Hand-over after the visit to the gadget brand. They sell under their own name and want us to make the product.

They need a foldable mini camera quadcopter for beginners who carry it in a jacket pocket and fly it indoors or on calm days. They plan 200,000 a year.

What they asked for:
- Open, no more than 105 x 105 mm over the propeller discs. Folded, no more than 60 x 60 x 35 mm with the propellers still on.
- Ready to fly at 32 g or less.
- Six minutes of hover from one 3.7 V rechargeable cell. On a half-empty cell it must still lift 1.3 times its own weight.
- It keeps its height when the sticks are released.
- A fixed 2-megapixel forward camera with a live picture on the phone for the whole flight, in rooms up to 35 °C. Control must reach 50 m in the open.
- An opened arm takes a firm finger push of 10 N at its end, sideways or down. Arms must not fold by themselves in flight.
- Folded and laid against a flat surface, the lens must not touch it.
- The user changes the cell without tools. The brand's USB charging lead is fixed and takes a two-way plug at 2.0 mm pitch.

On our side: we are a plastics moulder with our own board assembly. Our moulds do not reliably fill broad walls thinner than 0.6 mm. The final line works by hand and has no soldering stations, so anything that needs solder must arrive there finished.

## Design

**What 32 grams and a pocket allow**

I aim for 28 g, which leaves 4 g under the limit. Each rotor then lifts 7 g, or 0.069 N. With a 40 mm propeller the ideal hover power is 0.069^1.5 / √(2 × 1.2 × 0.00126) = 0.33 W per rotor. Small propellers and small motors waste most of what they take, so I expect about 0.45 A at 3.7 V, or 1.7 W, for each motor. The other loads are a 10 N push at the end of an arm, and the motor's own reaction, which tries to turn the arm about its pivot.

**How four arms fold into a square**

The fold sets the layout. I put the pivots at x and y = ±16.7 mm and the rotors at ±27.5 mm, so each arm is 15.3 mm long. Open, that gives 55 + 40 = 95 mm, with 15 mm between neighbouring discs.

The obvious fold brings the arms together in pairs along the two sides. Two motor pods 8.2 mm across then meet in the middle of a side, with their axes about 8 mm apart. Their 40 mm blades lie in one plane and must slant outward to miss each other, which makes the aircraft more than 70 mm wide. That fails the 60 mm limit.

Instead all four arms swing the same way round, through 115°, one to each side of the body. The half width is 16.7 + 15.3 × sin 20° + 4.1 = 26.0 mm, so the folded square is 52 mm. Each blade parks along its own side. One arm shape also serves all four corners, where the paired fold would need left and right arms.

The same fold limits the propeller. At 45 mm, with the blade widened in proportion, a parked tip would reach 20.2 mm from the centre line, and the neighbour's blade begins there at about 19.8 mm. At 40 mm there are about 3 mm between them.

One folded pod stands in front of the lens, 0.8 mm clear of the nose ring. The lens crown lies 0.5 mm behind the ring's face, so a pod pushed past its stop lands on plastic and not on glass.

**Rotors**

I use a bought 6 x 15 mm coreless brushed motor with a 0.8 mm shaft and 50,000 rpm free speed. A gear pays only if it turns a larger, slower propeller, and the fold rules that out. Hover needs about 25,000 rpm and full throttle about 34,000, which the motor reaches directly. It gives 0.7 mN·m per ampere and bears 0.8 A, so 0.56 mN·m against the 0.55 needed at full throttle. I estimate 42 g of lift on a half-spent cell.

The propellers are nylon, two of each hand, pressed on the shaft. The bore is held between 0.72 and 0.78 mm, so even the largest grips.

The blade is 0.6 mm thick out to the tip and across its width, up to rounded edges. A finer one, 0.4 mm at the tip and 0.25 mm along both edges, would be up to 0.35 mm under what our moulds reliably fill. The thick edges may cost lift and hover time, which my estimates leave out. Their drag may also overload the motor, so the controller holds each motor's lasting current to 0.8 A.

**A pivot that stays open in flight**

The reaction of the two clockwise rotors pushes their arms toward folding. Friction alone would depend on wear and damp, so each arm has a moulded spring tongue. Its bump drops into a groove of the pivot post, one groove for open and one for folded. Each groove lies 9° beyond its hard stop, so the tongue never quite settles and keeps pressing the arm home. I estimate about 2 mN·m against the rotor's 0.55, or 0.85 in a step to full throttle. Breaking an arm loose takes about 11 mN·m, or 0.7 N at the rotor.

The post hangs from the top shell and seats in the lower body, and a 1.4 x 5 mm screw from below draws it home. The drum is 8.0 mm high in a gap of 8.2 mm, so the screw cannot clamp the arm.

For 10 N sideways against the open stop, the moment is 10 × 15.3 = 153 N·mm. At 3.1 mm radius that is 50 N on about 2.3 mm² of stop face, or 21 MPa if the whole face bears. For 10 N down, the arm is weakest where the lead channel leaves only two side walls, 0.7 mm thick at their thinnest and 7.3 mm deep: 10 × 10.6 / (2 × 0.7 × 7.3² / 6) = 9 MPa.

**Stacking the hull**

The cell lies lowest, under a closed 0.9 mm roof, with the boards above it. One board for everything would need about 980 mm². The hull inside is 27.2 x 29.2 mm, or 794 mm², before the pivots take their corners. So there are two boards, 3 mm apart on a board-to-board connector.

The lower one flies the aircraft. It carries the inertial sensor, a barometer for holding height, the receiver and the motor drivers, and cuts the motors if one stalls. The upper one handles the picture from a bought fixed-focus 2-megapixel camera, which plugs in by its flex. This board makes up to 1.3 W of heat, so it sits at the top, away from the cell, and slots in the sides and tail let air through. Its processor reads a thermistor and lowers the frame rate from 75 °C.

Both aerials are wires of about a quarter wave (300 / 2.45 / 4 = 31 mm), 31 and 29 mm long, run under the canopy on opposite sides, beyond the edge of the upper board. The shell's metallic paint must be specified with mica flake, which lets radio through.

The cell is a 250 mAh pouch, 20 x 27 x 7 mm with its protection board. Hover takes about 2 A in all, so with 80 % of the charge used it lasts 0.25 × 0.8 / 2 = 0.1 h.

**Materials and moulds**

At 200,000 a year everything structural is injection moulded. Shells, panel and battery door are ABS with walls near 1 mm. Arms and feet are nylon (PA6), because both have parts that must spring and the arm turns on ABS. The foams are die cut.

**Leads and the line without solder**

Motors arrive with plugs crimped on. A pair of 0.6 mm leads runs under the can, up a duct in the foot, along the beam, half round the post in a trough and down through a fork to the flight board. Folding only slackens it. The beam's channel is 3.4 mm wide and the plug 3.0, so the plug passes whole.

Assembly goes upward from the lower body:
1. Flight board on its two pins.
2. Each arm with motor and foot already fitted, then its plug.
3. Upper board with the camera.
4. Canopy with its staked panel, then four screws from below.
5. Cell, sliding door, battery plug, and the propellers last.

To change a motor, the service bench pulls the propeller, takes off the canopy and upper board, unplugs the motor, lifts the arm off and unsnaps the foot.

**Check against the brief**

- Open size: met, 95 x 95 mm of 105 x 105.
- Folded size: met, 52 x 52 x 29.1 mm of 60 x 60 x 35, once the user has turned the blades along the sides.
- Mass: met by the estimate, 28 g of 32 with the cell as drawn. Motors and cell are 13.5 g of it. To be weighed.
- Six minutes of hover: missed with the full picture, and to be tested. The sum gives about six, with no reserve, and only five and a half if the upper board takes its full 1.3 W throughout. The cell must hold more than 2.2 × 0.1 / 0.8 = 0.275 Ah, in a deeper bay, and its weight comes out of the 4 g in hand. Its final size must follow from the hover current measured with the 0.6 mm blade. The model below has neither the larger cell with its bay nor a catch on the arms; cell, picture and arm must be settled before its release.
- Lift on a half-empty cell: to be tested. The estimate is 42 / 28 = 1.5, less what the blade's thick edges cost. A larger cell lowers it, at the full 32 g to 42 / 32 = 1.3 with nothing left for the edges, so the cell's size must be settled by this lift too.
- Holding height: to be tested.
- Picture at 35 °C: to be tested, and the weakest point. I estimate the hull can shed about 0.8 W there, so the picture should continue only at a lower frame rate. If the board still reaches 80 °C, the video stops for a minute. The lowest frame rate must therefore keep the board below 80 °C for a whole flight in a 35 °C room, to be measured; failing that, it needs a radio processor that draws less.
- 50 m reach: to be tested.
- 10 N on an arm: missed in one sideways direction, and otherwise to be tested on the whole pivot. Stop and beam are sound on paper, at 21 and 9 MPa where ABS and damp nylon yield at about 40. Pushed toward folding, the arm gives way at 0.7 N and folds: does the brand accept that, or want a catch that the user releases to fold?
- Arms staying open: to be tested, with damp nylon, which is softer, and with tongues long held bent, which lose force.
- Lens: met. It lies 9.5 mm behind the folded pod's outer face.
- Cell change: met, with a sliding door.
- Charging plug: to be tested on the brand's own lead. It has two ways at 2.0 mm pitch, but plugs of the same pitch differ in shape. If it doesn't fit, the cell's plug and the flight board's socket must change to suit the lead.
- No solder on the final line: met for boards and motors, which arrive finished. The cell must be ordered with its lead and plug fitted.
- 0.6 mm walls: met on the drawing. The propeller blade keeps 0.6 mm out to the tip and across its width, up to its rounded edges. That is right at the limit, so filling must be proved in the first mould.
- 200,000 a year: not yet shown. Every piece is moulded, die cut, bought or made on our board line. Mould cavities are not yet planned; they and the pace of the hand line must be worked out before release.

design.py (build123d, millimetres) builds the pieces and their assembly, and ends with product, the parts list, where each made piece names the folder of its shop programs. Its other words: bodies: what moves as one, the first standing still; joins: how the copies of a body hold; joints: a tree, each at 0 in the pose drawn; holds_by: the pair that keeps a setting, or hand, or load; flexible: thin and springy; stops: copies that meet at the end of a range; followers: pushed along until they touch; cables: drawn only; order: each copy with the way it comes from, and how far; show: about six seconds of the product at work; set: formed after fitting; limbs: a latch, tab or flap that bends as part of its piece; yearly: how many are made in a year; spec: the ratings, loads, sizes and flows of such a product; drives: what moves each axis; tools: tool points with their payload; balances: it walks, flies, swims or balances; tolerances: datums, sizes and fits that matter, by piece. Part 1 of 2:

FILE: design.py
"""Folding mini camera quadcopter: a two-shell body, four arms on upright pivots, four direct-drive rotors."""
import functools
import math

from build123d import *


# Axes. The nose points to -y. Heights are from the floor, in the pieces too.
PIVOT = 16.7  # x and y of the fold pivots
ROTOR = 27.5  # x and y of the rotors
PIVOT_R = PIVOT * math.sqrt(2)
ARM = (ROTOR - PIVOT) * math.sqrt(2)
FIRST_CORNER = 225  # front left; the others follow anticlockwise
FOLD = 115  # all four arms swing anticlockwise, one to each side of the body
DRAFT = 0.6
SLOPE = math.tan(math.radians(DRAFT))
WALL = 1
PLAY = 0.1  # on each side of a moulded fit
SNAP_PLAY = 0.15  # behind a barb

# Lower body and door
BODY_W, BODY_L, BODY_CORNER = 29.3, 31.3, 1
BELLY_W, BELLY_CORNER = 22.8, 0.9
DOOR_Z, BELLY_Z, LOBE_Z, FLOOR_Z, SEAM_Z = 2.1, 3.7, 10, 11.1, 16.5
DIP_W, DIP_H = 12, 0.25  # the door's seam dips in the middle of the front
LOBE_D, SCALLOP_D = 10, 10.1
WEB_Y = 7.6  # a web runs from each lobe to the body's side, and meets it here
LOBE_ROOT_R = 3  # on its other side each lobe runs into nose or tail with this radius
PAD_D, PAD_Z = 7.8, 12.4  # journal for the drum's lower end
BLOCK_BORE, BLOCK_Z = 4.2, 14.4  # stop block on the journal
BAY_W, ROOF_Z = 20.8, 12  # the cell's bay, and the top of its closed roof
END_RIB_X, END_RIB_Y = 8.2, 13.2  # two ribs end the bay at the cell's board
SOCKET_Z, SCREW_Z = 12, 11.2  # seats of the post and of the screw's head
SCREW_D, SCREW_L, SCREW_HEAD_D, SCREW_HEAD_H = 1.4, 5, 2.7, 1.16  # pan-head screw for plastics
PILOT_D, CLEAR_D, COUNTERBORE_D = 1.1, 1.6, 3.1
RIB_T, RIB_X, RIB_Y, PIN_X, PIN_D = 1.3, 11.3, 7.2, 12, 1.1  # ribs and pins under the flight board
STUD_D = 1.4  # studs that back the boards
FORK_LEDGE_R, FORK_R, FORK_END_R, FORK_GAP, FORK_T, FORK_Z = 14.3, 15.35, 17.8, 1.25, 1.1, 19.2  # forks on the diagonals keep the motor leads in line and carry the board's corners
CRADLE_Z = 15.8  # two cheeks hold the camera while the canopy comes down
VENTS, VENT_W, VENT_H, VENT_PITCH = 5, 1.4, 2.2, 2.6  # slots in sides and tail for air, static pressure and the lamps
HOOK_Y, HOOK_W, HOOK_REACH, HOOK_Z, HOOK_TOP, DOOR_TRAVEL = 8, 2.4, 1.3, 5.2, 6.4, 1.5  # the door hangs on four hooks in the side walls and slides off toward the tail
LATCH_W, LATCH_ROOT, LATCH_SLIT, LATCH_BARB, LATCH_RAMP = 4.4, 6, 0.9, 0.5, 50  # a tab of the door keeps it from sliding
LIP_X, LIP_W, LIP_L, LIP_Z = BAY_W / 2 - PLAY, 1, 6.4, 4.3  # lips centre the door between the side walls
THUMB_W, THUMB_Y, THUMB_PITCH = 10, -9, 1.8  # grooves for the thumb
LEAD_SLIT_W, LEAD_SLIT_Z = 1.05, 8.7  # a slit in the tail grips the cell's two leads
MARK_D, MARK_H = 1, 0.15  # a pip on the clockwise blades, and one under the lobes of their arms
DOOR_W, DOOR_L = BELLY_W - 2 * SLOPE * (LOBE_Z - BELLY_Z), BODY_L - 2 * SLOPE * (LOBE_Z - BELLY_Z)
SEAM_W, SEAM_L = BODY_W - 2 * SLOPE * (SEAM_Z - FLOOR_Z), BODY_L - 2 * SLOPE * (SEAM_Z - FLOOR_Z)
HOOKS = (-HOOK_Y - HOOK_W / 2, HOOK_Y - HOOK_W / 2)  # their front faces
BAY_L = SEAM_L - 2 * WALL - 2 * SLOPE * (SEAM_Z - FLOOR_Z)

# Top shell and panel
SILL_Z, CAP_Z, CAP_TOP, DECK_Z, CEILING_Z = 18.4, 19.3, 21.8, 23.5, 22.1
CAP_D, CAP_FLAT_D, CAP_BEVEL, CAP_BLEND = 10, 8.5, 0.9, 0.5
SHELF_Y = 12.8
DECK, DECK_DIAGONAL = 12, 13.3  # centre to the deck's sides and to its cut corners
LEAN_SIDE, LEAN_END = 0.3, 0.15  # run of the turret's walls for each mm of height
SPUR_W, SPUR_Z, SPUR_FALL, SPUR_DRAFT = 7.1, 23, 0.78, 5  # ramps from the deck's corners down to the caps
NECK_D, NECK_Z, NECK_FROM = 6.4, 21.2, 15  # round blend from each ramp to its cap
CHANNEL_W, CHANNEL_Z = 2.6, 20.15  # wire way through each neck
HOOD_W, HOOD_Z = 9.5, 21.7
NOSE_RINGS = ((9.4, 16.3), (8.4, 17))  # diameter, distance of the face from the centre
PLINTH, PLINTH_TOP, PLINTH_Z = 9.7, 9, 23.8
PANEL, PANEL_TOP, PANEL_Z, PANEL_TOP_Z = 8.5, 8, 23.15, 24.2
PANEL_CORNER = 1.12  # distance of a cut corner, as a share of the distance of a side
GROOVE, GROOVE_W, GROOVE_DEPTH = 6.3, 0.4, 0.15
BAR_L, BAR_TOP_L, BAR_W, BAR_Z, BAR_TAPER = 20, 16.4, 5, 24.9, 0.9
BEAD_L, BEAD_W, BEAD_Y = 10.4, 0.8, 3.5
STAKE_X, STAKE_D, STAKE_HEAD_D, STAKE_HEAD_H = 5.5, 1.4, 2.6, 0.5
GATE_PAD_D = 2.2  # under the panel's bar
POST_D, POST_TIP_D, POST_LEAD = 3.8, 3.2, 0.6  # the posts, and the lead-in at their tips
NOTCH_DEPTH, NOTCH_Z, NOTCH_BEYOND = 0.5, 14, 9  # each post's two grooves lie so many degrees beyond the stops, so that the tongue stays bent and presses the arm home
HOLD_X = 12.4  # ribs that hold the flight board down
PRESSER_X, PRESSER_Y = 9, -2.2  # two studs hold the WiFi board on its socket and on the barometer's foam

# Arm and foot, with +x from the pivot to the pod
DRUM_D, DRUM_BORE, DRUM_Z, DRUM_TOP, ARM_WALL = 9.8, 8, 11.2, 19.2, 0.9
BEAM_W, BEAM_Z = 5, 11.9
SHELF_Z, TROUGH_Z, SLEEVE_D, SLEEVE_Z = 14.7, 15.4, 5.3, 18.3  # a shelf parts the drum: the stops lie under it, the leads in a trough round a sleeve above it
WAY_R = 4.7  # where the beam's channel opens into the trough
STOP_SPAN, STOP_R = 73, 2.3  # two ribs in the drum end the fold; their faces lie so many degrees from the tongue
DETENT_AT, TONGUE_W, TONGUE_T, TONGUE_TIP_T, TONGUE_Z, TONGUE_ROOT, TONGUE_SLIT = 270, 2.8, 1.25, 1, 12.6, 17.9, 0.65
BUMP_REACH, BUMP_FLANK, BUMP_NOSE, BUMP_H = 0.6, 45, 0.25, 0.5  # the tongue's V-shaped bump reaches so far into the post's circle
POD_D, POD_SEAM_Z, CROWN_Z, POD_TOP = 8.2, 13.3, 20, 24.6
CROWN_D, CROWN_TOP_D, CROWN_HOLE = 7.8, 7.4, 4.2
WINDOW_W, WINDOW_Z = 3, 20.5
WEDGE_ARC, WEDGE_H, WEDGE_Z = 32, 0.44, 16.9
LOOP_W, LOOP_GAP, LOOP_T, LOOP_BAR_T, LOOP_ROOT_Z, LOOP_TOP = 5, 3, 0.66, 0.95, 12.5, 18.4
LOOP_SINK = 0.25  # the loop's legs start this deep in the pod, and run a millimetre longer, so that they spring
EAR_L, EAR_H = 1.4, 1.5  # two ears hold the foot against the pod, opposite the loop
CONE_Z, CONE_END_Z, CONE_END_D, CUP_WALL = 7.3, 3.3, 5.5, 0.85
TOE_L, TOE_TIP_L, TOE_T, TOE_X = 3.9, 3, 1.9, 1.2
SLOT_W, SLOT_R, SLOT_Z = 1, 1.75, 6.4  # cooling slots in the cone
DUCT_W, DUCT_L, DUCT_Z, DUCT_WALL = 3.2, 5.6, 5.9, 0.7
STRIP_T = 0.7  # closes the beam from below
CHANNEL_END = 3.88  # from the pod's axis

# Coreless motor 6 x 15 and propeller
MOTOR_D, MOTOR_L, MOTOR_Z, MOTOR_NOSE_D, MOTOR_NOSE_H, MOTOR_CAP = 6, 15, 23.3, 2.2, 0.5, 0.4
SHAFT_D, SHAFT_L = 0.8, 4.5
MOTOR_SEAT_D, GRIP_D, GRIP_RIB_D, HUB_BORE = 6.16, 5.9, 0.9, 0.77  # the seat is clear of the can, which four undrafted ribs grip; the hub's bore is as the motor's maker asks
HUB_BORE_BAND = [-0.05, 0.01]  # under and over
HUB_D, HUB_Z, HUB_H, BLADE_Z = 3.1, 24.1, 5, 2.8  # the blades' height is from the hub's lower face
PROP_D, PROP_PITCH, ROOT_SLOPE = 40, 24, 0.55
BLADE = ((1, 1.8, 0.9), (3.5, 3, 0.7), (6, 4.3, 0.6), (9, 5.2, 0.6), (12, 5.3, 0.6), (15, 4.8, 0.6), (17.5, 3.8, 0.6), (19.1, 2.6, 0.6),
         (PROP_D / 2, 1.2, 0.6))  # radius, width, thickness
BLADE_EDGE, BLADE_CAMBER = 0.6, 0.05  # thickness where the two round edges begin, and camber as a share of the width; the moulds do not reliably fill a broad wall under 0.6
MARK_R = 6  # the pip's place on a clockwise blade

LENS_D, LENS_GLASS_D, LENS_PUPIL_D, LENS_DOME = 6.4, 5.8, 1.8, 0.45
LENS_BACK = 0.5  # the lens lies so far behind the nose ring's face, which takes a push on the folded pod
LENS_Y = LENS_BACK - NOSE_RINGS[-1][1]
CAMERA_W, CAMERA_FRONT, CAMERA_BACK = 7.2, -14.5, -11.3
BOARD_T = 0.8
FLIGHT_W, FLIGHT_FRONT, FLIGHT_REAR, FLIGHT_Z = 26.8, -10.9, 14.4, 13.5
FLIGHT_TOP = FLIGHT_Z + BOARD_T
PIN_HOLE_D = 1.3
LINK, LINK_NOSE, LINK_H, LINK_Y = (4.6, 3.8, 2.2), (3.6, 2.6, 1.5), 3, 5.6  # Hirose DF12, 10 ways, for boards 3 apart
WIFI_W, WIFI_L, WIFI_CORNER, WIFI_Z = 20, 18, 2.5, FLIGHT_TOP + LINK_H
WIFI_TOP = WIFI_Z + BOARD_T
FLEX_W, FLEX_NECK_W, FLEX_T, FLEX_RISE, FLEX_IN = 12.5, 6, 0.3, 0.7, 3  # 24 ways at 0.5
FLEX_SOCKET, FLEX_MOUTH = (15.2, 5.6, 2), -8.6  # Hirose FH12-24S
EZ_SOCKET, EZ_PLUG, EZ_FLOOR, EZ_PITCH = (4.5, 4.2, 1.4), (3.9, 3, 1.3), 0.25, 1.2  # Molex Pico-EZmate, 2 ways, pushed on from above
BT_W, BT_DEPTH, BT_H, BT_PITCH, BT_IN, BT_OUT = 6, 6.5, 3.3, 2, 4.2, 2.7  # BT2.0, side entry; its sizes are estimates
BT_PIN_Y, BT_PIN_D, BT_HOLE_D = 5.15, 0.9, 1.1  # its legs, from its mouth
PLUG_TIGHT = 0.04
MOTOR_MOUTH = 12  # along each diagonal
BATTERY_X, BATTERY_MOUTH = -5, 17  # plug and switch lie where no folded pod stands
SWITCH, SWITCH_Y, SWITCH_FRONT, SWITCH_TRAVEL, LEVER = (6.7, 2.6, 1.4), 1.5 * VENT_PITCH, 12.8, 1.5, (1.3, 3, 0.8)
SWITCH_PEG_X, SWITCH_PEG_PITCH, SWITCH_PEG_HOLE = 1.27, 3, 0.9  # behind its front
BARO_Y, FOAM_W, FOAM_T = -6.4, 5, 4
CELL_W, CELL_L, CELL_T, CELL_BOARD_L, CELL_Y = 20, 27, 7, 2, -0.7  # a pouch of 25 and its board
CELL_Z = FLOOR_Z - CELL_T
CELL_PAD_W, CELL_PAD_L, CELL_PAD_T, CELL_PAD_Y = 16, 16, 1.5, -2.2
CUT_CORNER = 0.8  # of the die-cut pieces
WIRE_D, LEAD_D, WIRE_BEND, WIRE_HOLE_D = 0.6, 1.1, 1.8, 0.5
AERIAL_Z = CEILING_Z - 0.5  # both quarter-wave wires run round the canopy, beyond the edge of the WiFi board
RECEIVER_AERIAL = ((11.1, -4.9), (11.1, 6.1), (6.5, 10.7), (1.3, 10.7))
WIFI_AERIAL = ((-7.9, 6.9), (-11.1, 5.9), (-11.1, -6.1), (-7, -10.2), (-3, -10.2))

UP = (Align.CENTER, Align.CENTER, Align.MIN)


def level(z):
    return Plane.XY.offset(z)


def pivots(z=0):
    """The four fold pivots, each with +x along its open arm."""
    return [Rot(0, 0, FIRST_CORNER + 90 * k) * Pos(PIVOT_R, 0, z) for k in range(4)]


def diagonals():
    return [Rot(0, 0, FIRST_CORNER + 90 * k) for k in range(4)]


def polar(r, angle):
    return r * math.cos(math.radians(angle)), r * math.sin(math.radians(angle))


def octagon(x, y, diagonal):
    """Corners of a rectangle whose own corners are cut at that distance from its centre."""
    a, b = diagonal * math.sqrt(2) - x, diagonal * math.sqrt(2) - y
    return [(x, a), (b, y), (-b, y), (-x, a), (-x, -a), (-b, -y), (b, -y), (x, -a)]


def badge(half):
    return octagon(half, half, half * PANEL_CORNER)


def bar_outline(length, width):
    """The panel's cross bar narrows toward its ends."""
    x, y = length / 2, width / 2
    return both_sides([(x - 1.5 * BAR_TAPER, -y), (x, BAR_TAPER - y), (x, y - BAR_TAPER), (x - 1.5 * BAR_TAPER, y)])


def fan(r, start, end):
    """Corners of a sector that reaches past radius r."""
    return [(0, 0), *(polar(1.3 * r, start + (end - start) * k / 4) for k in range(5))]


def both_sides(points):
    """A profile from its right half."""
    return [*points, *((-u, v) for u, v in reversed(points))]


def shell_plan(inset=0, z=SEAM_Z):
    """The body's outline at that height: a rectangle, scalloped round the four drums, with the ends of nose and tail rounded."""
    lean = SLOPE * (z - FLOOR_Z)
    with BuildSketch() as plan:
        Rectangle(BODY_W - 2 * lean - 2 * inset, BODY_L - 2 * lean - 2 * inset)
        with Locations(*pivots()):
            Circle(SCALLOP_D / 2 + lean + inset, mode=Mode.SUBTRACT)
        if not inset:
            rows = plan.vertices().group_by(Axis.Y)
            fillet(rows[0] + rows[-1], BODY_CORNER)
    return plan.sketch


def spur(inset):
    """One ramp, along +x."""
    top, low = SPUR_Z - inset * math.hypot(1, SPUR_FALL), SEAM_Z - 1
    with BuildPart() as ramp:
        with BuildSketch(Plane.XZ):
            Polygon((DECK - 2, low), (DECK_DIAGONAL + (top - low) / SPUR_FALL, low), (DECK_DIAGONAL, top), (DECK - 2, top), align=None)
        extrude(amount=SPUR_W, both=True)
        with BuildSketch(Plane.YZ):
            Polygon(*both_sides([(SPUR_W / 2 - inset + (SPUR_Z - low) * math.tan(math.radians(SPUR_DRAFT)), low), (SPUR_W / 2 - inset, SPUR_Z)]), align=None)
        extrude(amount=PIVOT_R, mode=Mode.INTERSECT)
    return ramp.part


def neck():
    """The blend from a ramp to its cap, along +x."""
    with BuildPart() as blend:
        with BuildSketch(Plane.YZ.offset(NECK_FROM)):
            with Locations((0, NECK_Z - NECK_D / 2)):
                Circle(NECK_D / 2)
        extrude(amount=PIVOT_R - NECK_FROM - CAP_D / 4)
    return blend.part


@functools.cache
def canopy(inset=0):
    """Shelves, turret, ramps and camera hood as one solid; with an inset, the room inside them."""
    low, top = SEAM_Z - bool(inset), DECK_Z - (DECK_Z - CEILING_Z) * inset / WALL
    ramp, blend = spur(inset), neck()
    with BuildPart() as limit:
        extrude(level(low) * shell_plan(inset), CAP_Z - low)
        with BuildSketch(level(CAP_Z)):
            Rectangle(SEAM_W - 2 * inset, SEAM_L - 2 * inset)
        extrude(amount=DECK_Z + 1 - CAP_Z, taper=2 * DRAFT)
        with Locations(*pivots(CAP_Z)):
            Cylinder(SCALLOP_D / 2 + SLOPE * (SEAM_Z - FLOOR_Z) + inset, DECK_Z, align=UP, mode=Mode.SUBTRACT)
    with BuildPart() as form:
        for z in (SILL_Z - 1, top):
            with BuildSketch(level(z)):
                Polygon(*octagon(*(size - inset + lean * (DECK_Z - z) for size, lean in ((DECK, LEAN_SIDE), (DECK, LEAN_END), (DECK_DIAGONAL, LEAN_END)))), align=None)
        loft(ruled=True)
        with BuildSketch(Plane.YZ):  # shelves
            Polygon(*both_sides([(SEAM_L / 2, low), (SEAM_L / 2, SILL_Z - 1.05 * inset), (SHELF_Y, CAP_Z - 1.05 * inset)]), align=None)
        extrude(amount=BODY_W, both=True)
        with Locations(*diagonals()):
            add(ramp)
            if not inset:
                add(blend)
        if not inset:
            with BuildSketch(Plane.XZ.offset(DECK - 1)):  # hood
                Polygon(*both_sides([(HOOD_W / 2 + 0.1, SEAM_Z), (HOOD_W / 2, HOOD_Z - 0.3), (HOOD_W / 2 - 0.3, HOOD_Z)]), align=None)
            extrude(amount=BODY_L / 2)
        add(limit.part, mode=Mode.INTERSECT)
    return form.part


def vee(depth, reach):
    """Corners of the detent's V along +x, from that depth in the post's circle out to that radius; the bump's nose is rounded from it."""
    flank = math.radians(BUMP_FLANK)
    apex = POST_D / 2 - BUMP_REACH - BUMP_NOSE * (1 / math.cos(flank) - 1)
    near = [(apex, 0)] if depth is None else [(POST_D / 2 - depth, side * (POST_D / 2 - depth - apex) / math.tan(flank)) for side in (1, -1)]
    return [*near, *((reach, side * (reach - apex) / math.tan(flank)) for side in (-1, 1))]


def pivot_post():
    """Hangs from a cap, with a groove for the open and for the folded arm."""
    height, lean = CAP_TOP - WALL / 2 - SOCKET_Z, SLOPE * (NOTCH_Z - SOCKET_Z)
    with BuildPart() as groove:
        for z, out in ((SOCKET_Z, -lean), (NOTCH_Z, lean), (SHELF_Z + 0.3, NOTCH_DEPTH + 0.1)):
            with BuildSketch(level(z)):
                with Locations((out, 0)):
                    Polygon(*vee(NOTCH_DEPTH, POST_D / 2 + 0.2), align=None)
        loft(ruled=True)
    with BuildPart() as post:
        with BuildSketch(Plane.XZ):
            Polygon((0, SOCKET_Z), (POST_TIP_D / 2, SOCKET_Z), (POST_D / 2, SOCKET_Z + POST_LEAD), (POST_D / 2 + SLOPE * (height - POST_LEAD), SOCKET_Z + height),
                    (0, SOCKET_Z + height), align=None)
        revolve(axis=Axis.Z)
        with Locations(Rot(0, 0, DETENT_AT - NOTCH_BEYOND), Rot(0, 0, DETENT_AT + FOLD + NOTCH_BEYOND)):
            add(groove.part, mode=Mode.SUBTRACT)
        with Locations((0, 0, SOCKET_Z)):
            Cylinder(PILOT_D / 2, SCREW_Z + SCREW_L + 0.6 - SOCKET_Z, align=UP, mode=Mode.SUBTRACT)
    return post.part


def battery_notch():
    """Way for the battery socket through the tail of both shells."""
    with BuildPart() as notch:
        with BuildSketch(Plane.XZ.offset(-FLIGHT_REAR + 0.5)):
            with Locations((BATTERY_X, 0)):
                Polygon(*both_sides([(BT_W / 2 + PLAY, FLIGHT_TOP - PLAY), (BT_W / 2 + 2 * PLAY, SEAM_Z), (BT_W / 2 + PLAY, FLIGHT_TOP + BT_H + PLAY / 2)]), align=None)
        extrude(amount=-2)
    return notch.part


@functools.cache
def make_top_shell():
    outer, room, post, notch = canopy(), canopy(WALL), pivot_post(), battery_notch()
    with BuildPart() as cap:
        with BuildSketch(Plane.XZ) as side:
            Polygon((0, CAP_Z), (CAP_D / 2, CAP_Z), (CAP_D / 2, CAP_TOP - CAP_BEVEL), (CAP_FLAT_D / 2, CAP_TOP), (0, CAP_TOP), align=None)
            fillet(side.vertices().filter_by(lambda v: v.X > 0 and v.Y > CAP_Z + 0.1), CAP_BLEND)
        revolve(axis=Axis.Z)
        with Locations((-PIVOT_R, 0, 0)):
            add(split(neck(), level(CAP_Z), mode=Mode.PRIVATE))
    with BuildPart() as hollow:
        with Locations((0, 0, CAP_Z)):
            Cylinder(CAP_D / 2 - WALL, CAP_TOP - WALL - CAP_Z, align=UP)
        chamfer(hollow.faces().sort_by(Axis.Z)[-1].edges(), 0.4)
        with BuildSketch(Plane.YZ):
            Polygon(*both_sides([(CHANNEL_W / 2 + 0.1, SEAM_Z), (CHANNEL_W / 2, CHANNEL_Z - 0.55), (CHANNEL_W / 2 - 0.55, CHANNEL_Z)]), align=None)
        extrude(amount=NECK_FROM - 0.5 - PIVOT_R)
        with BuildSketch(Plane.YZ.offset(FORK_END_R + PLAY - PIVOT_R)):  # room for the fork
            Polygon(*both_sides([(FORK_GAP / 2 + FORK_T + 2 * PLAY, SEAM_Z), (FORK_GAP / 2 + FORK_T + PLAY / 2, FORK_Z + PLAY)]), align=None)
        extrude(amount=NECK_FROM - 0.5 - FORK_END_R - PLAY)
    with BuildPart() as shell:
        add(outer)
        with Locations(*pivots()):
            add(cap.part)
        for d, y in NOSE_RINGS:
            with BuildSketch(Plane.XZ.offset(-CAMERA_FRONT)):
                with Locations((0, SEAM_Z)):
                    Circle(d / 2)
                    Rectangle(d, d, align=(Align.CENTER, Align.MAX), mode=Mode.SUBTRACT)
            extrude(amount=y + CAMERA_FRONT)
            chamfer(shell.edges().filter_by(GeomType.CIRCLE).filter_by_position(Axis.Y, -y - 0.01, -y + 0.01).filter_by(lambda e: abs(e.radius - d / 2) < 0.01), 0.25)
        for half, z in ((PLINTH, DECK_Z), (PLINTH_TOP, PLINTH_Z)):
            with BuildSketch(level(z)):
                Polygon(*badge(half), align=None)
        loft(ruled=True)
        with BuildSketch(level(PANEL_Z)):  # seat of the panel
            Polygon(*badge(PANEL + PLAY), align=None)
            Polygon(*bar_outline(BAR_L + 2 * PLAY, BAR_W + 2 * PLAY), align=None)
            Circle(GATE_PAD_D / 2, mode=Mode.SUBTRACT)
        extrude(amount=1, mode=Mode.SUBTRACT)
        add(room, mode=Mode.SUBTRACT)
        with Locations(*pivots()):
            add(hollow.part, mode=Mode.SUBTRACT)
            add(post)
        with BuildSketch(level(CEILING_Z + 0.2)):  # rib behind the camera
            with Locations((0, CAMERA_BACK + 0.3)):
                Rectangle(CAMERA_W - 2, 1.7)
        extrude(amount=WIFI_TOP + FLEX_RISE + FLEX_T - CEILING_Z, taper=DRAFT)
        with BuildSketch(level(SEAM_Z)):  # camera pocket
            with Locations((0, (CAMERA_FRONT + CAMERA_BACK) / 2)):
                Rectangle(CAMERA_W + 3 * PLAY, CAMERA_BACK - CAMERA_FRONT + 2.6 * PLAY)
        extrude(amount=HOOD_Z - WALL - SEAM_Z, taper=DRAFT, mode=Mode.SUBTRACT)
        for wider, deeper, z in ((1.2, 1.6, SEAM_Z), (0, 0, CAP_Z + 0.4)):  # its lead-in
            with BuildSketch(level(z)):
                with Locations((0, CAMERA_FRONT)):
                    Rectangle(CAMERA_W + wider, CAMERA_BACK - CAMERA_FRONT + deeper, align=(Align.CENTER, Align.MIN))
        loft(ruled=True, mode=Mode.SUBTRACT)
        with BuildSketch(Plane.XZ.offset(-CAMERA_FRONT - 0.5)):
            with Locations((0, SEAM_Z)):
                Circle(LENS_D / 2 + PLAY)
        extrude(amount=LENS_D, mode=Mode.SUBTRACT)
        with BuildSketch(level(SEAM_Z)):  # ribs on the walls, which reach on down to the flight board
            with GridLocations(HOLD_X + SEAM_W / 2 - WALL / 2, 2 * RIB_Y, 2, 2):
                Rectangle(SEAM_W / 2 - WALL / 2 - HOLD_X, WALL)
        extrude(amount=CAP_Z - WALL / 2 - SEAM_Z)
        with BuildSketch(level(SEAM_Z)):
            with GridLocations(HOLD_X + SEAM_W / 2 - WALL - PLAY, 2 * RIB_Y, 2, 2):
                Rectangle(SEAM_W / 2 - WALL - PLAY - HOLD_X, WALL)
        extrude(amount=FLIGHT_TOP - SEAM_Z, taper=2 * DRAFT)
        with Locations((PRESSER_X, PRESSER_Y, WIFI_TOP), (-PRESSER_X, PRESSER_Y, WIFI_TOP)):
            Cone(STUD_D / 2 - 0.1, STUD_D / 2, CEILING_Z - WIFI_TOP, align=UP)
        with BuildSketch(level(SEAM_Z)):  # vents in the tail's shelf
            with Locations((0, (SHELF_Y + SEAM_L / 2 - WALL) / 2)), GridLocations(VENT_PITCH, 0, VENTS, 1):
                SlotOverall(SEAM_L / 2 - WALL - SHELF_Y - PLAY, VENT_W, rotation=90)
        extrude(amount=CAP_Z - SEAM_Z, mode=Mode.SUBTRACT)
        add(notch, mode=Mode.SUBTRACT)
        with Locations((STAKE_X, 0, CEILING_Z), (-STAKE_X, 0, CEILING_Z)):
            Cylinder(STAKE_D / 2 + PLAY, 2, align=UP, mode=Mode.SUBTRACT)
    return shell.part


def make_top_panel(staked=True):
    """As it leaves the mould, the two studs are plain and longer."""
    with BuildPart() as panel:
        for half, z in ((PANEL, PANEL_Z), (PANEL, PLINTH_Z), (PANEL_TOP, PANEL_TOP_Z)):
            with BuildSketch(level(z)):
                Polygon(*badge(half), align=None)
        loft(ruled=True)
        with BuildSketch(level(PANEL_TOP_Z)):
            Polygon(*badge(GROOVE), align=None)
            Polygon(*badge(GROOVE - GROOVE_W), align=None, mode=Mode.SUBTRACT)
        extrude(amount=-GROOVE_DEPTH, mode=Mode.SUBTRACT)
        for length, width, z in ((BAR_L, BAR_W, PANEL_Z), (BAR_L, BAR_W, PLINTH_Z + 0.15), (BAR_TOP_L, BAR_W - 0.5, BAR_Z)):
            with BuildSketch(level(z)):
                Polygon(*bar_outline(length, width), align=None)
        loft(ruled=True)
        with BuildSketch(level(PANEL_TOP_Z)):
            with GridLocations(0, 2 * BEAD_Y, 1, 2):
                SlotOverall(BEAD_L, BEAD_W)
        extrude(amount=0.2)
        with Locations((0, 0, PANEL_Z)):  # takes the shell's gate pad
            Cylinder(GATE_PAD_D / 2 + PLAY, PLINTH_Z + 0.05 - PANEL_Z, align=UP, mode=Mode.SUBTRACT)
        big, small = STAKE_HEAD_D / 2, STAKE_HEAD_D / 2 - STAKE_HEAD_H
        spare = 0 if staked else STAKE_HEAD_H / 3 * (big ** 2 + big * small + small ** 2) / (STAKE_D / 2) ** 2
        with Locations((STAKE_X, 0, CEILING_Z - spare), (-STAKE_X, 0, CEILING_Z - spare)):
            Cylinder(STAKE_D / 2, PANEL_Z - CEILING_Z + spare, align=UP)
            if staked:
                Cone(small, big, STAKE_HEAD_H, align=(Align.CENTER, Align.CENTER, Align.MAX))
    return panel.part


def board_room():
    """Inside of the lower body over its floor, whose middle rises to roof the cell in."""
    with BuildPart() as room:
        with BuildSketch(level(SEAM_Z)):
            Rectangle(SEAM_W - 2 * WALL, SEAM_L - 2 * WALL)
        extrude(amount=FLOOR_Z - SEAM_Z, taper=DRAFT)
        with Locations(*pivots(FLOOR_Z)):
            top = SCALLOP_D / 2 + SLOPE * (SEAM_Z - FLOOR_Z) + WALL
            Cone(top + SLOPE * (SEAM_Z - FLOOR_Z), top, SEAM_Z - FLOOR_Z, align=UP, mode=Mode.SUBTRACT)
        with Locations((0, 0, FLOOR_Z)):
            Box(BELLY_W, BODY_L, ROOF_Z - FLOOR_Z, align=UP, mode=Mode.SUBTRACT)
    return room.part


def cell_bay():
    """Open at the bottom, where the door shuts it."""
    with BuildPart() as bay:
        with BuildSketch(level(BELLY_Z)):
            Rectangle(BAY_W, BAY_L + 2 * SLOPE * (FLOOR_Z - BELLY_Z))
        extrude(amount=FLOOR_Z - BELLY_Z, taper=DRAFT)
    return bay.part


def lobe_pad():
    """Journal for the drum, with a socket for the post and a block whose two ends stop the arm."""
    with BuildPart() as pad:
        with BuildSketch(level(FLOOR_Z)):
            Circle(PAD_D / 2 - 0.02)
            Circle(BLOCK_BORE / 2, mode=Mode.SUBTRACT)
            Polygon(*fan(PAD_D / 2, DETENT_AT + STOP_SPAN + FOLD - 360, DETENT_AT - STOP_SPAN), align=None, mode=Mode.INTERSECT)
        extrude(amount=BLOCK_Z - FLOOR_Z, taper=DRAFT)
        chamfer(pad.faces().sort_by(Axis.Z)[-1].edges(), 0.3)
        with BuildSketch(Plane.XZ):
            Polygon((0, FLOOR_Z), (PAD_D / 2, FLOOR_Z), (PAD_D / 2 - SLOPE * (PAD_Z - FLOOR_Z), PAD_Z - 0.3), (PAD_D / 2 - 0.3, PAD_Z), (0, PAD_Z), align=None)
        revolve(axis=Axis.Z)
        with Locations((0, 0, SOCKET_Z)):
            Cone(POST_TIP_D / 2 + PLAY / 2, POST_D / 2, PAD_Z - SOCKET_Z, align=UP, mode=Mode.SUBTRACT)
    return pad.part


def lead_fork():
    """Two cheeks along +x, each with a ledge for the flight board."""
    with BuildPart() as fork:
        for start, top in ((FORK_LEDGE_R, FLIGHT_Z), (FORK_R, FORK_Z)):
            with BuildSketch(level(FLOOR_Z)):
                with Locations((start, 0)), GridLocations(0, FORK_GAP + FORK_T, 1, 2):
                    Rectangle((FORK_END_R if top == FORK_Z else FORK_R + 0.5) - start, FORK_T, align=(Align.MIN, Align.CENTER))
            extrude(amount=top - FLOOR_Z, taper=DRAFT if top == FORK_Z else 3 * DRAFT)
        chamfer(fork.edges().group_by(Axis.Z)[-1].filter_by(Axis.X).filter_by(lambda e: abs(e.center().Y) < FORK_GAP), 0.3)
    return fork.part


def lead_slit():
    with BuildPart() as slit:
        with BuildSketch(Plane.XZ.offset(-BAY_L / 2 + 0.5)):
            with Locations((BATTERY_X, 0)):
                Polygon(*both_sides([(LEAD_SLIT_W, BELLY_Z), (LEAD_SLIT_W / 2 + 0.05, BELLY_Z + 1), (LEAD_SLIT_W / 2, LEAD_SLIT_Z)]), align=None)
        extrude(amount=-2)
    return slit.part


def hook_slots():
    """Ways for the door's hooks through both side walls: up, then toward the nose over a finger."""
    with BuildPart() as slots:
        with BuildSketch(Plane.YZ):
            for y in HOOKS:
                tip, back = y - HOOK_REACH - PLAY, y + HOOK_W + DOOR_TRAVEL + PLAY
                Polygon((y - PLAY / 2, BELLY_Z), (back + 0.3, BELLY_Z), (back, BELLY_Z + 0.3), (back, HOOK_TOP + PLAY), (tip, HOOK_TOP + PLAY), (tip, HOOK_Z - PLAY / 2),
                        (y - PLAY / 2, HOOK_Z - PLAY / 2), align=None)
        extrude(amount=BELLY_W / 2 + 0.5, both=True)
    return slots.part


def seam_dip(grow=0):
    """The shallow bow of the front wall's lower edge."""
    with BuildPart() as dip:
        with BuildSketch(Plane.XZ.offset(DOOR_L / 2 + grow)):
            with BuildLine():
                bow = ThreePointArc((-DIP_W / 2 - 5 * grow, BELLY_Z), (0, BELLY_Z - DIP_H - grow), (DIP_W / 2 + 5 * grow, BELLY_Z))
                Line(bow @ 1, bow @ 0)
            make_face()
        extrude(amount=-0.95 * WALL - 4 * grow)
    return dip.part


@functools.cache
def make_lower_body():
    room, bay, pad, fork, dip, ways = board_room(), cell_bay(), lobe_pad(), lead_fork(), seam_dip(), [lead_slit(), hook_slots(), battery_notch()]
    with BuildSketch() as web:  # tangent to the lobe
        x, y = polar(LOBE_D / 2, -45)
        Polygon((BODY_W / 2, WEB_Y), (PIVOT + x - 0.05, PIVOT + y), (PIVOT, PIVOT), (BODY_W / 2, PIVOT), align=None)
        mirror(about=Plane.YZ)
        mirror(about=Plane.XZ)
    with BuildPart() as body:
        loft([level(z) * shell_plan(z=z) for z in (FLOOR_Z, SEAM_Z)], ruled=True)
        with BuildSketch(level(LOBE_Z)) as floor:
            Rectangle(BODY_W, BODY_L)
            with Locations(*pivots()):
                Circle(LOBE_D / 2)
            add(web.sketch)
            fillet(floor.vertices().filter_by(lambda v: abs(abs(v.Y) - BODY_L / 2) < 0.01 and abs(v.X) < PIVOT), LOBE_ROOT_R)
        extrude(amount=FLOOR_Z - LOBE_Z)
        for width, length, z in ((BELLY_W, BODY_L, LOBE_Z), (DOOR_W, DOOR_L, BELLY_Z)):
            with BuildSketch(level(z)):
                RectangleRounded(width, length, BELLY_CORNER)
        loft(ruled=True)
        add(dip)
        add([room, bay], mode=Mode.SUBTRACT)
        with Locations(*pivots()):
            add(pad)
        with Locations(*diagonals()):
            add(fork)
        with Locations(*pivots(LOBE_Z)):
            Cylinder(COUNTERBORE_D / 2, SCREW_Z - LOBE_Z, align=UP, mode=Mode.SUBTRACT)
            Cylinder(CLEAR_D / 2, PAD_Z - LOBE_Z, align=UP, mode=Mode.SUBTRACT)
        with Locations(*(place * Pos(LOBE_D / 3, 0, 0) for place in pivots(LOBE_Z - MARK_H)[0::2])):
            Cone(MARK_D / 2 - MARK_H, MARK_D / 2, MARK_H, align=UP)
        with BuildSketch(level(FLOOR_Z)):  # under the flight board: two ribs with pins, and a stud at the link
            with Locations((0, -RIB_Y)), GridLocations(RIB_X + SEAM_W / 2 - WALL / 2, 0, 2, 1):
                Rectangle(SEAM_W / 2 - WALL / 2 - RIB_X, RIB_T)
            with Locations((0, LINK_Y)):
                Circle(STUD_D / 2)
        extrude(amount=FLIGHT_Z - FLOOR_Z, taper=DRAFT)
        with Locations((PIN_X, -RIB_Y, FLIGHT_Z), (-PIN_X, -RIB_Y, FLIGHT_Z)):
            Cone(PIN_D / 2, PIN_D / 2 - 0.05, BOARD_T - PLAY, align=UP)
        with BuildSketch(level(ROOF_Z)):  # the camera's cradle: a rib behind it, and a cheek each side
            with Locations((0, CAMERA_BACK + PLAY)):
                Rectangle(CAMERA_W - 2, 0.9, align=(Align.CENTER, Align.MIN))
        extrude(amount=FLIGHT_Z - ROOF_Z)
        with BuildSketch(level(ROOF_Z)):
            with Locations((0, CAMERA_BACK)), GridLocations(CAMERA_W + 2 * PLAY + WALL, 0, 2, 1):
                Rectangle(WALL, SEAM_L / 2 - WALL / 2 + CAMERA_BACK, align=(Align.CENTER, Align.MAX))
        extrude(amount=CRADLE_Z - ROOF_Z, taper=DRAFT)
        chamfer(body.edges().filter_by(Axis.Y).filter_by_position(Axis.Z, CRADLE_Z - 0.01, CRADLE_Z + 0.01).filter_by(lambda e: abs(e.center().X) < CAMERA_W / 2 + WALL / 2), 0.4)
        for z, y, thick in ((FLOOR_Z, END_RIB_Y, WALL), (CELL_Z + 1.5, END_RIB_Y + 0.1, 0.88), (CELL_Z + 0.3, END_RIB_Y + 0.9, 0.85)):  # end ribs, with a lead-in
            with BuildSketch(level(z)):
                with Locations((END_RIB_X, y)):
                    Rectangle(thick, BAY_L / 2 + WALL / 2 - y, align=(Align.CENTER, Align.MIN))
        rib = loft(ruled=True)
        mirror(rib, about=Plane.YZ)
        with BuildSketch(Plane.XZ.offset(-CAMERA_FRONT - 0.5)):
            with Locations((0, SEAM_Z)):
                Circle(LENS_D / 2 + PLAY)
        extrude(amount=2, mode=Mode.SUBTRACT)
        with BuildSketch(Plane.YZ):
            with Locations((0, SEAM_Z)), GridLocations(VENT_PITCH, 0, VENTS, 1):
                SlotOverall(2 * VENT_H, VENT_W, rotation=90)
        extrude(amount=BODY_W, both=True, mode=Mode.SUBTRACT)
        with BuildSketch(Plane.YZ.offset(FLIGHT_W / 2)):  # the switch's slot takes the place of two vents
            with Locations((SWITCH_Y, 0)):
                Polygon(*both_sides([((VENT_PITCH + VENT_W) / 2 + 0.02, FLIGHT_Z - SWITCH[2]), ((VENT_PITCH + VENT_W) / 2 + 0.08, SEAM_Z)]), align=None)
        extrude(amount=2, mode=Mode.SUBTRACT)
        add(ways, mode=Mode.SUBTRACT)
    return body.part


def door_hooks():
    """The two hooks of the +x side, which lie flush in the body's wall, each with a lip inside it."""
    with BuildPart() as hooks:
        with BuildSketch(Plane.YZ.offset(LIP_X)):
            for y in HOOKS:
                Polygon((y, DOOR_Z + WALL), (y + HOOK_W, DOOR_Z + WALL), (y + HOOK_W, BELLY_Z), (y + HOOK_W - 0.05, HOOK_TOP - 0.3), (y + HOOK_W - 0.35, HOOK_TOP), (y - HOOK_REACH + 0.2, HOOK_TOP),
                        (y - HOOK_REACH, HOOK_TOP - 0.2), (y - HOOK_REACH, HOOK_Z + 0.25), (y - HOOK_REACH + 0.35, HOOK_Z), (y, HOOK_Z), align=None)
        extrude(amount=DOOR_W / 2 - LIP_X)
        with BuildSketch(Plane.XZ):
            Polygon((LIP_X - LIP_W, DOOR_Z + WALL), (LIP_X, DOOR_Z + WALL), (LIP_X, LIP_Z), (LIP_X - LIP_W + 0.4, LIP_Z), (LIP_X - LIP_W, LIP_Z - 0.4), align=None)
        lip = extrude(amount=-LIP_L, mode=Mode.PRIVATE)
        with Locations(*((0, y - HOOK_REACH - WALL - PLAY, 0) for y in HOOKS)):
            add(lip)
    return hooks.part


@functools.cache
def make_battery_door():
    hooks, dip, edge = door_hooks(), seam_dip(PLAY), BAY_L / 2 + SLOPE * (FLOOR_Z - BELLY_Z)
    with BuildPart() as door:
        with BuildSketch(level(DOOR_Z)):
            RectangleRounded(DOOR_W, DOOR_L, BELLY_CORNER)
        extrude(amount=BELLY_Z - DOOR_Z)
        fillet(door.faces().sort_by(Axis.Z)[0].edges(), 0.6)
        chamfer(door.faces().sort_by(Axis.Z)[-1].edges(), 0.15)
        with BuildSketch(level(DOOR_Z + WALL)):
            Rectangle(DOOR_W - 2 * WALL - 2 * PLAY, DOOR_L - 2 * WALL - 2 * PLAY)
        extrude(amount=1, mode=Mode.SUBTRACT)
        add(dip, mode=Mode.SUBTRACT)
        with BuildSketch(level(DOOR_Z)):  # notches under the hooks, and the tab's two slits
            with Locations(*((0, y) for y in HOOKS)), GridLocations(2 * LIP_X + 2, 0, 2, 1):
                Rectangle(2, HOOK_REACH + PLAY, align=(Align.CENTER, Align.MAX))
            with Locations((0, LATCH_ROOT)), GridLocations(LATCH_W + LATCH_SLIT, 0, 2, 1):
                SlotOverall(DOOR_L, LATCH_SLIT, rotation=90, align=(Align.MIN, Align.CENTER))
        extrude(amount=BELLY_Z - DOOR_Z, mode=Mode.SUBTRACT)
        add(hooks)
        add(mirror(hooks, Plane.YZ, mode=Mode.PRIVATE))
        with BuildSketch(Plane.YZ):  # the tab's barb lies against the inside of the tail
            crest = edge - LATCH_BARB / math.tan(math.radians(LATCH_RAMP))
            Polygon((crest - 0.9, DOOR_Z + WALL), (edge, DOOR_Z + WALL), (edge, BELLY_Z), (crest, BELLY_Z + LATCH_BARB), (crest - 0.6, BELLY_Z + LATCH_BARB), align=None)
        extrude(amount=LATCH_W / 2, both=True)
        with BuildSketch(level(DOOR_Z)):
            with Locations((0, THUMB_Y)), GridLocations(0, THUMB_PITCH, 1, 3):
                SlotOverall(THUMB_W, THUMB_PITCH / 2)
        extrude(amount=MARK_H, mode=Mode.SUBTRACT)
    return door.part


def bore_radius(z):
    return POST_D / 2 + PLAY + SLOPE * (z - TONGUE_Z)


def post_bore():
    """Round on the side that runs on the post, square toward the detent tongue."""
    with BuildPart() as bore:
        for z in (TONGUE_Z, DRUM_TOP):
            with BuildSketch(level(z)):
                Circle(bore_radius(z))
                with Locations(Rot(0, 0, DETENT_AT)):
                    Rectangle(bore_radius(z), TONGUE_W + 2 * bore_radius(z) - POST_D - PLAY, align=(Align.MIN, Align.CENTER))
        loft(ruled=True)
    return bore.part


def way_cone():
    """Parts the beam's channel, which is open below, from the trough, which is open above."""
    with BuildPart() as cone:
        with Locations((0, 0, DRUM_Z)):
            Cone(WAY_R, WAY_R + SLOPE * (DRUM_TOP - DRUM_Z), DRUM_TOP - DRUM_Z, align=UP)
    return cone.part


def drum_room():
    """What is hollow from below: the journal's bore, the stop block's way under the shelf, and the tongue's pocket."""
    height = DRUM_TOP - DRUM_Z
    with BuildPart() as room:
        with Locations((0, 0, DRUM_Z)):
            Cylinder(DRUM_D / 2, TONGUE_Z - DRUM_Z, align=UP)
        with BuildSketch(level(TONGUE_Z)):
            Polygon(*fan(DRUM_D / 2, DETENT_AT + STOP_SPAN - 360, DETENT_AT - STOP_SPAN), align=None)
            Circle(STOP_R)
        extrude(amount=SHELF_Z - TONGUE_Z)
        with BuildSketch(level(TONGUE_Z)):
            with Locations(Rot(0, 0, DETENT_AT) * Pos(TONGUE_W / 2, 0)):
                Rectangle(DRUM_D / 2, TONGUE_W + 2 * TONGUE_SLIT + PLAY, align=(Align.MIN, Align.CENTER))
        extrude(amount=TONGUE_ROOT - TONGUE_Z, taper=DRAFT)
        with Locations((0, 0, DRUM_Z)):
            Cone(DRUM_BORE / 2, DRUM_BORE / 2 - SLOPE * height, height, align=UP, mode=Mode.INTERSECT)
    return room.part


def lead_trough():
    """What is hollow from above: the leads' trough and its mouth to the beam, which a motor's plug passes."""
    lean, half, cone = SLOPE * (DRUM_TOP - TROUGH_Z), DUCT_W / 2 + PLAY, way_cone()
    with BuildPart() as mouth:
        with BuildSketch(Plane.YZ.offset(SLEEVE_D / 2 + 0.3)):
            Polygon(*both_sides([(half, TROUGH_Z), (half + lean, DRUM_TOP)]), align=None)
        extrude(amount=DRUM_D / 2)
        add(cone, mode=Mode.INTERSECT)
    with BuildPart() as trough:
        with BuildSketch(Plane.XZ):
            wall, sleeve = DRUM_BORE / 2, SLEEVE_D / 2
            Polygon((sleeve + lean, TROUGH_Z), (wall, TROUGH_Z), (wall + lean, DRUM_TOP - 0.2), (wall + lean + 0.2, DRUM_TOP), (0, DRUM_TOP), (0, SLEEVE_Z), (sleeve, SLEEVE_Z), align=None)
        revolve(axis=Axis.Z)
        for z, out in ((TROUGH_Z, lean), (DRUM_TOP, 0)):  # the tongue's housing
            with BuildSketch(level(z)):
                Polygon(*both_sides([(DRUM_D, -DRUM_D), (DRUM_D, out - half - lean), (sleeve + 0.05 + out, out - half - lean), (sleeve + 0.05 + out, out - 0.3)]), align=None)
        loft(ruled=True, mode=Mode.SUBTRACT)
        add(mouth.part)
    return trough.part


def detent_tongue():
    """Hangs from the drum's deck, along +x; its bump's top is a lead-in for the post."""
    length = TONGUE_ROOT - TONGUE_Z
    with BuildPart() as bump:
        for z, back in ((TONGUE_Z, 0), (TONGUE_Z + BUMP_H, 0), (NOTCH_Z, BUMP_REACH + 2 * PLAY)):
            with BuildSketch(level(z)) as section:
                with Locations((back, 0)):
                    Polygon(*vee(None, bore_radius(TONGUE_Z) + PLAY), align=None)
                fillet(section.vertices().sort_by(Axis.X)[0], BUMP_NOSE)
        loft(ruled=True)
    with BuildPart() as tongue:
        for z, width in ((TONGUE_Z, TONGUE_W - 2 * SLOPE * length), (TONGUE_ROOT, TONGUE_W)):
            with BuildSketch(level(z)):
                with Locations((bore_radius(z), 0)):
                    Rectangle(2 * TONGUE_T, width, align=(Align.MIN, Align.CENTER))
        loft(ruled=True)
        with Locations((0, 0, TONGUE_Z)):
            Cone(bore_radius(TONGUE_Z) + TONGUE_TIP_T, bore_radius(TONGUE_ROOT) + TONGUE_T, length, align=UP, mode=Mode.INTERSECT)
        add(bump.part)
    return tongue.part


def motor_seat(top):
    """The drafted bore of the pod, up to that height."""
    with BuildPart() as seat:
        with Locations((0, 0, POD_SEAM_Z)):
            Cone(*(MOTOR_SEAT_D / 2 + SLOPE * (POD_TOP - z) for z in (POD_SEAM_Z, top)), top - POD_SEAM_Z, align=UP)
    return seat.part


def crown_window():
    """What one window takes from the crown, along +x: all that lies outside the motor's seat."""
    seat = motor_seat(POD_TOP)
    with BuildPart() as window:
        with BuildSketch(Plane.YZ):
            Polygon(*both_sides([(WINDOW_W / 2, WINDOW_Z), (WINDOW_W / 2 + 0.15, POD_TOP)]), align=None)
        extrude(amount=POD_D)
        add(seat, mode=Mode.SUBTRACT)
    return window.part


def loop_recess():
    """What the pod gives up for the legs of the foot's loop, along +x."""
    pod = POD_D / 2
    with BuildPart() as recess:
        with BuildSketch(Plane.XZ):
            Polygon((pod - LOOP_SINK - PLAY / 2, POD_SEAM_Z), (pod + 1, POD_SEAM_Z), (pod + 1, WEDGE_Z - 0.2), (pod, WEDGE_Z - 0.2), align=None)
        revolve(axis=Axis.Z)
        Box(POD_D, LOOP_W + 2 * PLAY, POD_TOP, align=(Align.MIN, Align.CENTER, Align.MIN), mode=Mode.INTERSECT)
    return recess.part


@functools.cache
def make_arm():
    pod, window, seat, recess = POD_D / 2, crown_window(), motor_seat(MOTOR_Z), loop_recess()
    rooms, cone, tongue = (drum_room(), lead_trough(), post_bore()), way_cone(), detent_tongue()
    with BuildPart() as channel:  # for the leads, open below; it notches the drum's skirt for the foot's heel
        with BuildSketch(level(DRUM_Z)):
            Rectangle(ARM - CHANNEL_END, DUCT_W + 2 * PLAY, align=(Align.MIN, Align.CENTER))
        extrude(amount=DRUM_TOP - ARM_WALL - DRUM_Z, taper=DRAFT)
        add(split(cone, level(TONGUE_Z), mode=Mode.PRIVATE), mode=Mode.SUBTRACT)
    with BuildPart() as rib:  # grips the can; its lower end is a lead-in
        with BuildSketch(Plane.XZ):
            Polygon((0, POD_SEAM_Z + 0.6), (GRIP_RIB_D / 4, POD_SEAM_Z + 0.6), (GRIP_RIB_D / 2, POD_SEAM_Z + 1.6), (GRIP_RIB_D / 2, MOTOR_Z), (0, MOTOR_Z), align=None)
        revolve(axis=Axis.Z)
        split(bisect_by=Plane.YZ, keep=Keep.BOTTOM)
    with BuildPart() as sleeve:
        with BuildSketch(Plane.XZ):
            Polygon((0, POD_SEAM_Z), (pod, POD_SEAM_Z), (pod - SLOPE * (CROWN_Z - POD_SEAM_Z), CROWN_Z), (CROWN_D / 2, CROWN_Z + 0.3),
                    (CROWN_TOP_D / 2, POD_TOP - 0.15), (CROWN_TOP_D / 2 - 0.15, POD_TOP), (0, POD_TOP), align=None)
        revolve(axis=Axis.Z)
        add(recess, mode=Mode.SUBTRACT)
        with BuildSketch(Plane.XZ.rotated((0, 0, -WEDGE_ARC / 2))):  # catch for the foot's loop
            Polygon((pod - 0.5, POD_SEAM_Z), (pod - 0.1, POD_SEAM_Z), (pod + WEDGE_H, WEDGE_Z - 0.4), (pod + WEDGE_H, WEDGE_Z), (pod - 0.5, WEDGE_Z), align=None)
        revolve(axis=Axis.Z, revolution_arc=WEDGE_ARC)
    with BuildPart() as arm:
        with BuildSketch(Plane.YZ):  # beam
            Polygon(*both_sides([(BEAM_W / 2, BEAM_Z), (BEAM_W / 2 - SLOPE * (DRUM_TOP - BEAM_Z), DRUM_TOP)]), align=None)
        extrude(amount=ARM)
        with Locations((ARM, 0, DRUM_Z)):
            Cylinder(pod + PLAY, POD_SEAM_Z - DRUM_Z, align=UP, mode=Mode.SUBTRACT)
        with BuildSketch(Plane.XZ):  # drum
            Polygon((0, DRUM_Z), (DRUM_D / 2, DRUM_Z), (DRUM_D / 2, BEAM_Z), (DRUM_D / 2 - SLOPE * (DRUM_TOP - BEAM_Z), DRUM_TOP), (0, DRUM_TOP), align=None)
        revolve(axis=Axis.Z)
        with Locations((ARM, 0, 0)):
            add(sleeve.part)
            with PolarLocations(0, 4, 45):
                add(window, mode=Mode.SUBTRACT)
            add(seat, mode=Mode.SUBTRACT)
            with Locations((0, 0, MOTOR_Z)):
                Cylinder(CROWN_HOLE / 2, POD_TOP - MOTOR_Z, align=UP, mode=Mode.SUBTRACT)
            with PolarLocations((GRIP_D + GRIP_RIB_D) / 2, 4):
                add(rib.part)
        for room in (*rooms, channel.part):
            add(room, mode=Mode.SUBTRACT)
        add(tongue, rotation=(0, 0, DETENT_AT))
    return arm.part

def cone_slots():
    with BuildPart() as slots:
        with BuildSketch(level(CONE_END_Z)):
            with PolarLocations(SLOT_R, 3, -90, 270):
                Rectangle(POD_D / 2, SLOT_W + 0.1, align=(Align.MIN, Align.CENTER))
        extrude(amount=SLOT_Z - CONE_END_Z, taper=1)
    return slots.part


def foot_room(grow=0):
    """Inside of the cup and of the wire duct."""
    r = MOTOR_D / 2 + PLAY + grow
    with BuildPart() as room:
        with BuildSketch(Plane.XZ):
            Polygon((0, CONE_END_Z + CUP_WALL - grow), (CONE_END_D / 2 - CUP_WALL + 0.1 + grow, CONE_END_Z + CUP_WALL - grow), (r, CONE_Z + 0.2),
                    (r + SLOPE * (POD_SEAM_Z - CONE_Z), POD_SEAM_Z), (0, POD_SEAM_Z), align=None)
        revolve(axis=Axis.Z)
        with BuildSketch(level(POD_SEAM_Z)):
            Rectangle(DUCT_L - DUCT_WALL + 0.03 + grow, DUCT_W - 2 * DUCT_WALL + 0.06 + 2 * grow, align=(Align.MAX, Align.CENTER))
        extrude(amount=DUCT_Z + DUCT_WALL - grow - POD_SEAM_Z, taper=DRAFT, mode=Mode.ADD)
    return room.part


def loop_outline():
    """The loop as seen from outside the pod, drawn out along +x."""
    with BuildPart() as outline:
        with BuildSketch(Plane.YZ) as frame:
            Polygon(*both_sides([(LOOP_W / 2, LOOP_ROOT_Z), (LOOP_W / 2, POD_SEAM_Z), (LOOP_W / 2 - 0.1, LOOP_TOP)]), align=None)
            fillet(frame.vertices().group_by(Axis.Y)[-1], 0.7)
        extrude(amount=POD_D)
    return outline.part


@functools.cache
def make_foot():
    """The lower half of the pod, about the motor's axis."""
    pod, tail = POD_D / 2, ARM - PAD_D / 2 - 0.3
    room, slots, outline = foot_room(), cone_slots(), loop_outline()
    with BuildPart() as loop:
        with BuildSketch(Plane.XZ):
            root, inner = pod - LOOP_SINK, pod + PLAY / 2
            Polygon((root, LOOP_ROOT_Z), (pod + 0.03, LOOP_ROOT_Z), (root + LOOP_T, POD_SEAM_Z), (inner + LOOP_T, WEDGE_Z - 0.6), (inner + LOOP_BAR_T, WEDGE_Z),
                    (inner + LOOP_BAR_T + PLAY, LOOP_TOP), (inner + PLAY, LOOP_TOP), (inner, WEDGE_Z), (root, POD_SEAM_Z), align=None)
        revolve(axis=Axis.Z)
        add(outline, mode=Mode.INTERSECT)
        with BuildSketch(Plane.YZ):
            Polygon(*both_sides([(LOOP_GAP / 2 + 0.1, LOOP_ROOT_Z), (LOOP_GAP / 2, WEDGE_Z + SNAP_PLAY)]), align=None)
        extrude(amount=POD_D, mode=Mode.SUBTRACT)
    with BuildPart() as foot:
        with BuildSketch(Plane.XZ) as side:
            Polygon((0, CONE_END_Z), (CONE_END_D / 2, CONE_END_Z), (pod - SLOPE * (BEAM_Z - CONE_Z), CONE_Z), (pod, BEAM_Z), (pod, POD_SEAM_Z), (0, POD_SEAM_Z), align=None)
            fillet(side.vertices().filter_by_position(Axis.Y, CONE_Z - 0.1, CONE_Z + 0.1), 4)
        revolve(axis=Axis.Z)
        for length, thick, z in ((TOE_TIP_L, TOE_T - 0.2, 0), (TOE_L, TOE_T, CONE_END_Z)):
            with BuildSketch(level(z)):
                with Locations((TOE_X - 0.1 * (z == 0), 0)):
                    RectangleRounded(length - 0.1, thick, 0.6, align=(Align.MAX, Align.CENTER))
        loft(ruled=True)
        chamfer(foot.faces().sort_by(Axis.Z)[0].edges(), 0.25)
        for grow, z in ((0, BEAM_Z), (-SLOPE * (BEAM_Z - DUCT_Z), DUCT_Z)):  # duct
            with BuildSketch(level(z)):
                RectangleRounded(DUCT_L + grow, DUCT_W + 2 * grow, 0.5, align=(Align.MAX, Align.CENTER))
        loft(ruled=True)
        with BuildSketch(Plane.XZ):  # the strip's heel fills the drum's notch and lies over the lobe
            Polygon((0, BEAM_Z), (0, BEAM_Z + STRIP_T), (-tail, BEAM_Z + STRIP_T), (-tail, DRUM_Z), (STRIP_T - tail, DRUM_Z), (STRIP_T - tail, BEAM_Z), align=None)
        extrude(amount=DUCT_W / 2, both=True)
        add(loop.part)
        add([room, slots], mode=Mode.SUBTRACT)
        with BuildSketch(level(BEAM_Z + STRIP_T)):  # ears
            with Locations((-CHANNEL_END - PLAY / 2 - EAR_L / 2, 0)), GridLocations(0, DUCT_W - DUCT_WALL + 0.02, 1, 2):
                Rectangle(EAR_L, DUCT_WALL - 0.02)
        extrude(amount=POD_SEAM_Z + EAR_H - BEAM_Z - STRIP_T, taper=DRAFT)
        chamfer(foot.edges().filter_by(Axis.Y).filter_by_position(Axis.Z, POD_SEAM_Z + EAR_H - 0.01, POD_SEAM_Z + EAR_H + 0.01), 0.3)
        with BuildSketch(level(MOTOR_Z - MOTOR_L)):  # ribs that back the can's rim
            with PolarLocations(MOTOR_D / 2 - 0.55, 4, 45):
                Rectangle(0.85, 0.8, align=(Align.MIN, Align.CENTER))
        extrude(amount=-2.9)
    return foot.part


def blade_slope(r):
    return min(PROP_PITCH / (2 * math.pi * r), ROOT_SLOPE)


@functools.cache
def make_propeller_ccw():
    """Turns anticlockwise, seen from above; its hub stands on z = 0."""
    with BuildPart() as blade:
        for r, width, thick in BLADE:
            rise, steep = blade_slope(r) * width / 2, math.hypot(1, blade_slope(r))
            edge, middle, bow = max(BLADE_EDGE, thick - width / 7) * steep / 2, thick * steep / 2, BLADE_CAMBER * width
            with BuildSketch(Plane((r, 0, BLADE_Z), x_dir=(0, 1, 0), z_dir=(1, 0, 0))):
                with BuildLine():
                    back = ThreePointArc((width / 2, rise + edge), (0, bow + middle), (-width / 2, edge - rise))
                    face = ThreePointArc((-width / 2, -edge - rise), (0, bow - middle), (width / 2, rise - edge))
                    ThreePointArc(back @ 1, (-width / 2 - 0.6 * edge, -rise), face @ 0)  # the round trailing edge
                    ThreePointArc(face @ 1, (width / 2 + 0.6 * edge, rise), back @ 0)  # the round nose
                make_face()
        loft()
    with BuildPart() as propeller:
        with BuildSketch(Plane.XZ) as hub:
            Polygon((0, 0), (HUB_D / 2 - 0.05, 0), (HUB_D / 2, BLADE_Z - 1), (HUB_D / 2, BLADE_Z + 1), (HUB_D / 2 - 0.03, HUB_H), (0, HUB_H), align=None)
            fillet(hub.vertices().group_by(Axis.Y)[-1].sort_by(Axis.X)[-1], 0.5)
        revolve(axis=Axis.Z)
        with PolarLocations(0, 2):
            add(blade.part)
        Cylinder(HUB_BORE / 2, MOTOR_Z + SHAFT_L - HUB_Z, align=UP, mode=Mode.SUBTRACT)
        Cone(HUB_BORE / 2 + 0.2, HUB_BORE / 2, 0.3, align=UP, mode=Mode.SUBTRACT)
    return propeller.part


def make_propeller_cw():
    with BuildPart() as propeller:
        add(mirror(make_propeller_ccw(), Plane.XZ, mode=Mode.PRIVATE))
        width, thick = next(row[1:] for row in BLADE if row[0] == MARK_R)
        with PolarLocations(MARK_R, 2), Locations((0, 0, BLADE_Z + BLADE_CAMBER * width + thick / 2)):
            Sphere(MARK_D / 3)
    return propeller.part


def flight_outline():
    """Its corners are cut to fit between the four forks."""
    x, reach = FLIGHT_W / 2, round((FORK_R - PLAY) * math.sqrt(2), 1)
    return both_sides([(reach + FLIGHT_FRONT, FLIGHT_FRONT), (x, x - reach), (x, reach - x), (reach - FLIGHT_REAR, FLIGHT_REAR)])


def wifi_outline():
    x, y = WIFI_W / 2, WIFI_L / 2
    return both_sides([(x - WIFI_CORNER, -y), (x, WIFI_CORNER - y), (x, y - WIFI_CORNER), (x - WIFI_CORNER, y)])


def make_flight_board():
    with BuildPart() as board:
        with BuildSketch():
            Polygon(*flight_outline(), align=None)
            with Locations((PIN_X, -RIB_Y), (-PIN_X, -RIB_Y)):
                Circle(PIN_HOLE_D / 2, mode=Mode.SUBTRACT)
            with Locations((BATTERY_X, BATTERY_MOUTH - BT_PIN_Y)), GridLocations(BT_PITCH, 0, 2, 1):
                Circle(BT_HOLE_D / 2, mode=Mode.SUBTRACT)
            with Locations((SWITCH_FRONT - SWITCH_PEG_X, SWITCH_Y)), GridLocations(0, SWITCH_PEG_PITCH, 1, 2):
                Circle(SWITCH_PEG_HOLE / 2, mode=Mode.SUBTRACT)
            with Locations(RECEIVER_AERIAL[0]):
                Circle(WIRE_HOLE_D / 2, mode=Mode.SUBTRACT)
        extrude(amount=BOARD_T)
    return board.part


def make_wifi_board():
    with BuildPart() as board:
        with BuildSketch():
            Polygon(*wifi_outline(), align=None)
            with Locations(WIFI_AERIAL[0]):
                Circle(WIRE_HOLE_D / 2, mode=Mode.SUBTRACT)
        extrude(amount=BOARD_T)
    return board.part


def die_cut(width, length, thickness):
    with BuildPart() as piece:
        with BuildSketch():
            RectangleRounded(width, length, CUT_CORNER)
        extrude(amount=thickness)
    return piece.part


def make_barometer_foam():
    return die_cut(FOAM_W, FOAM_W, FOAM_T)


def make_cell_pad():
    return die_cut(CELL_PAD_W, CELL_PAD_L, CELL_PAD_T)
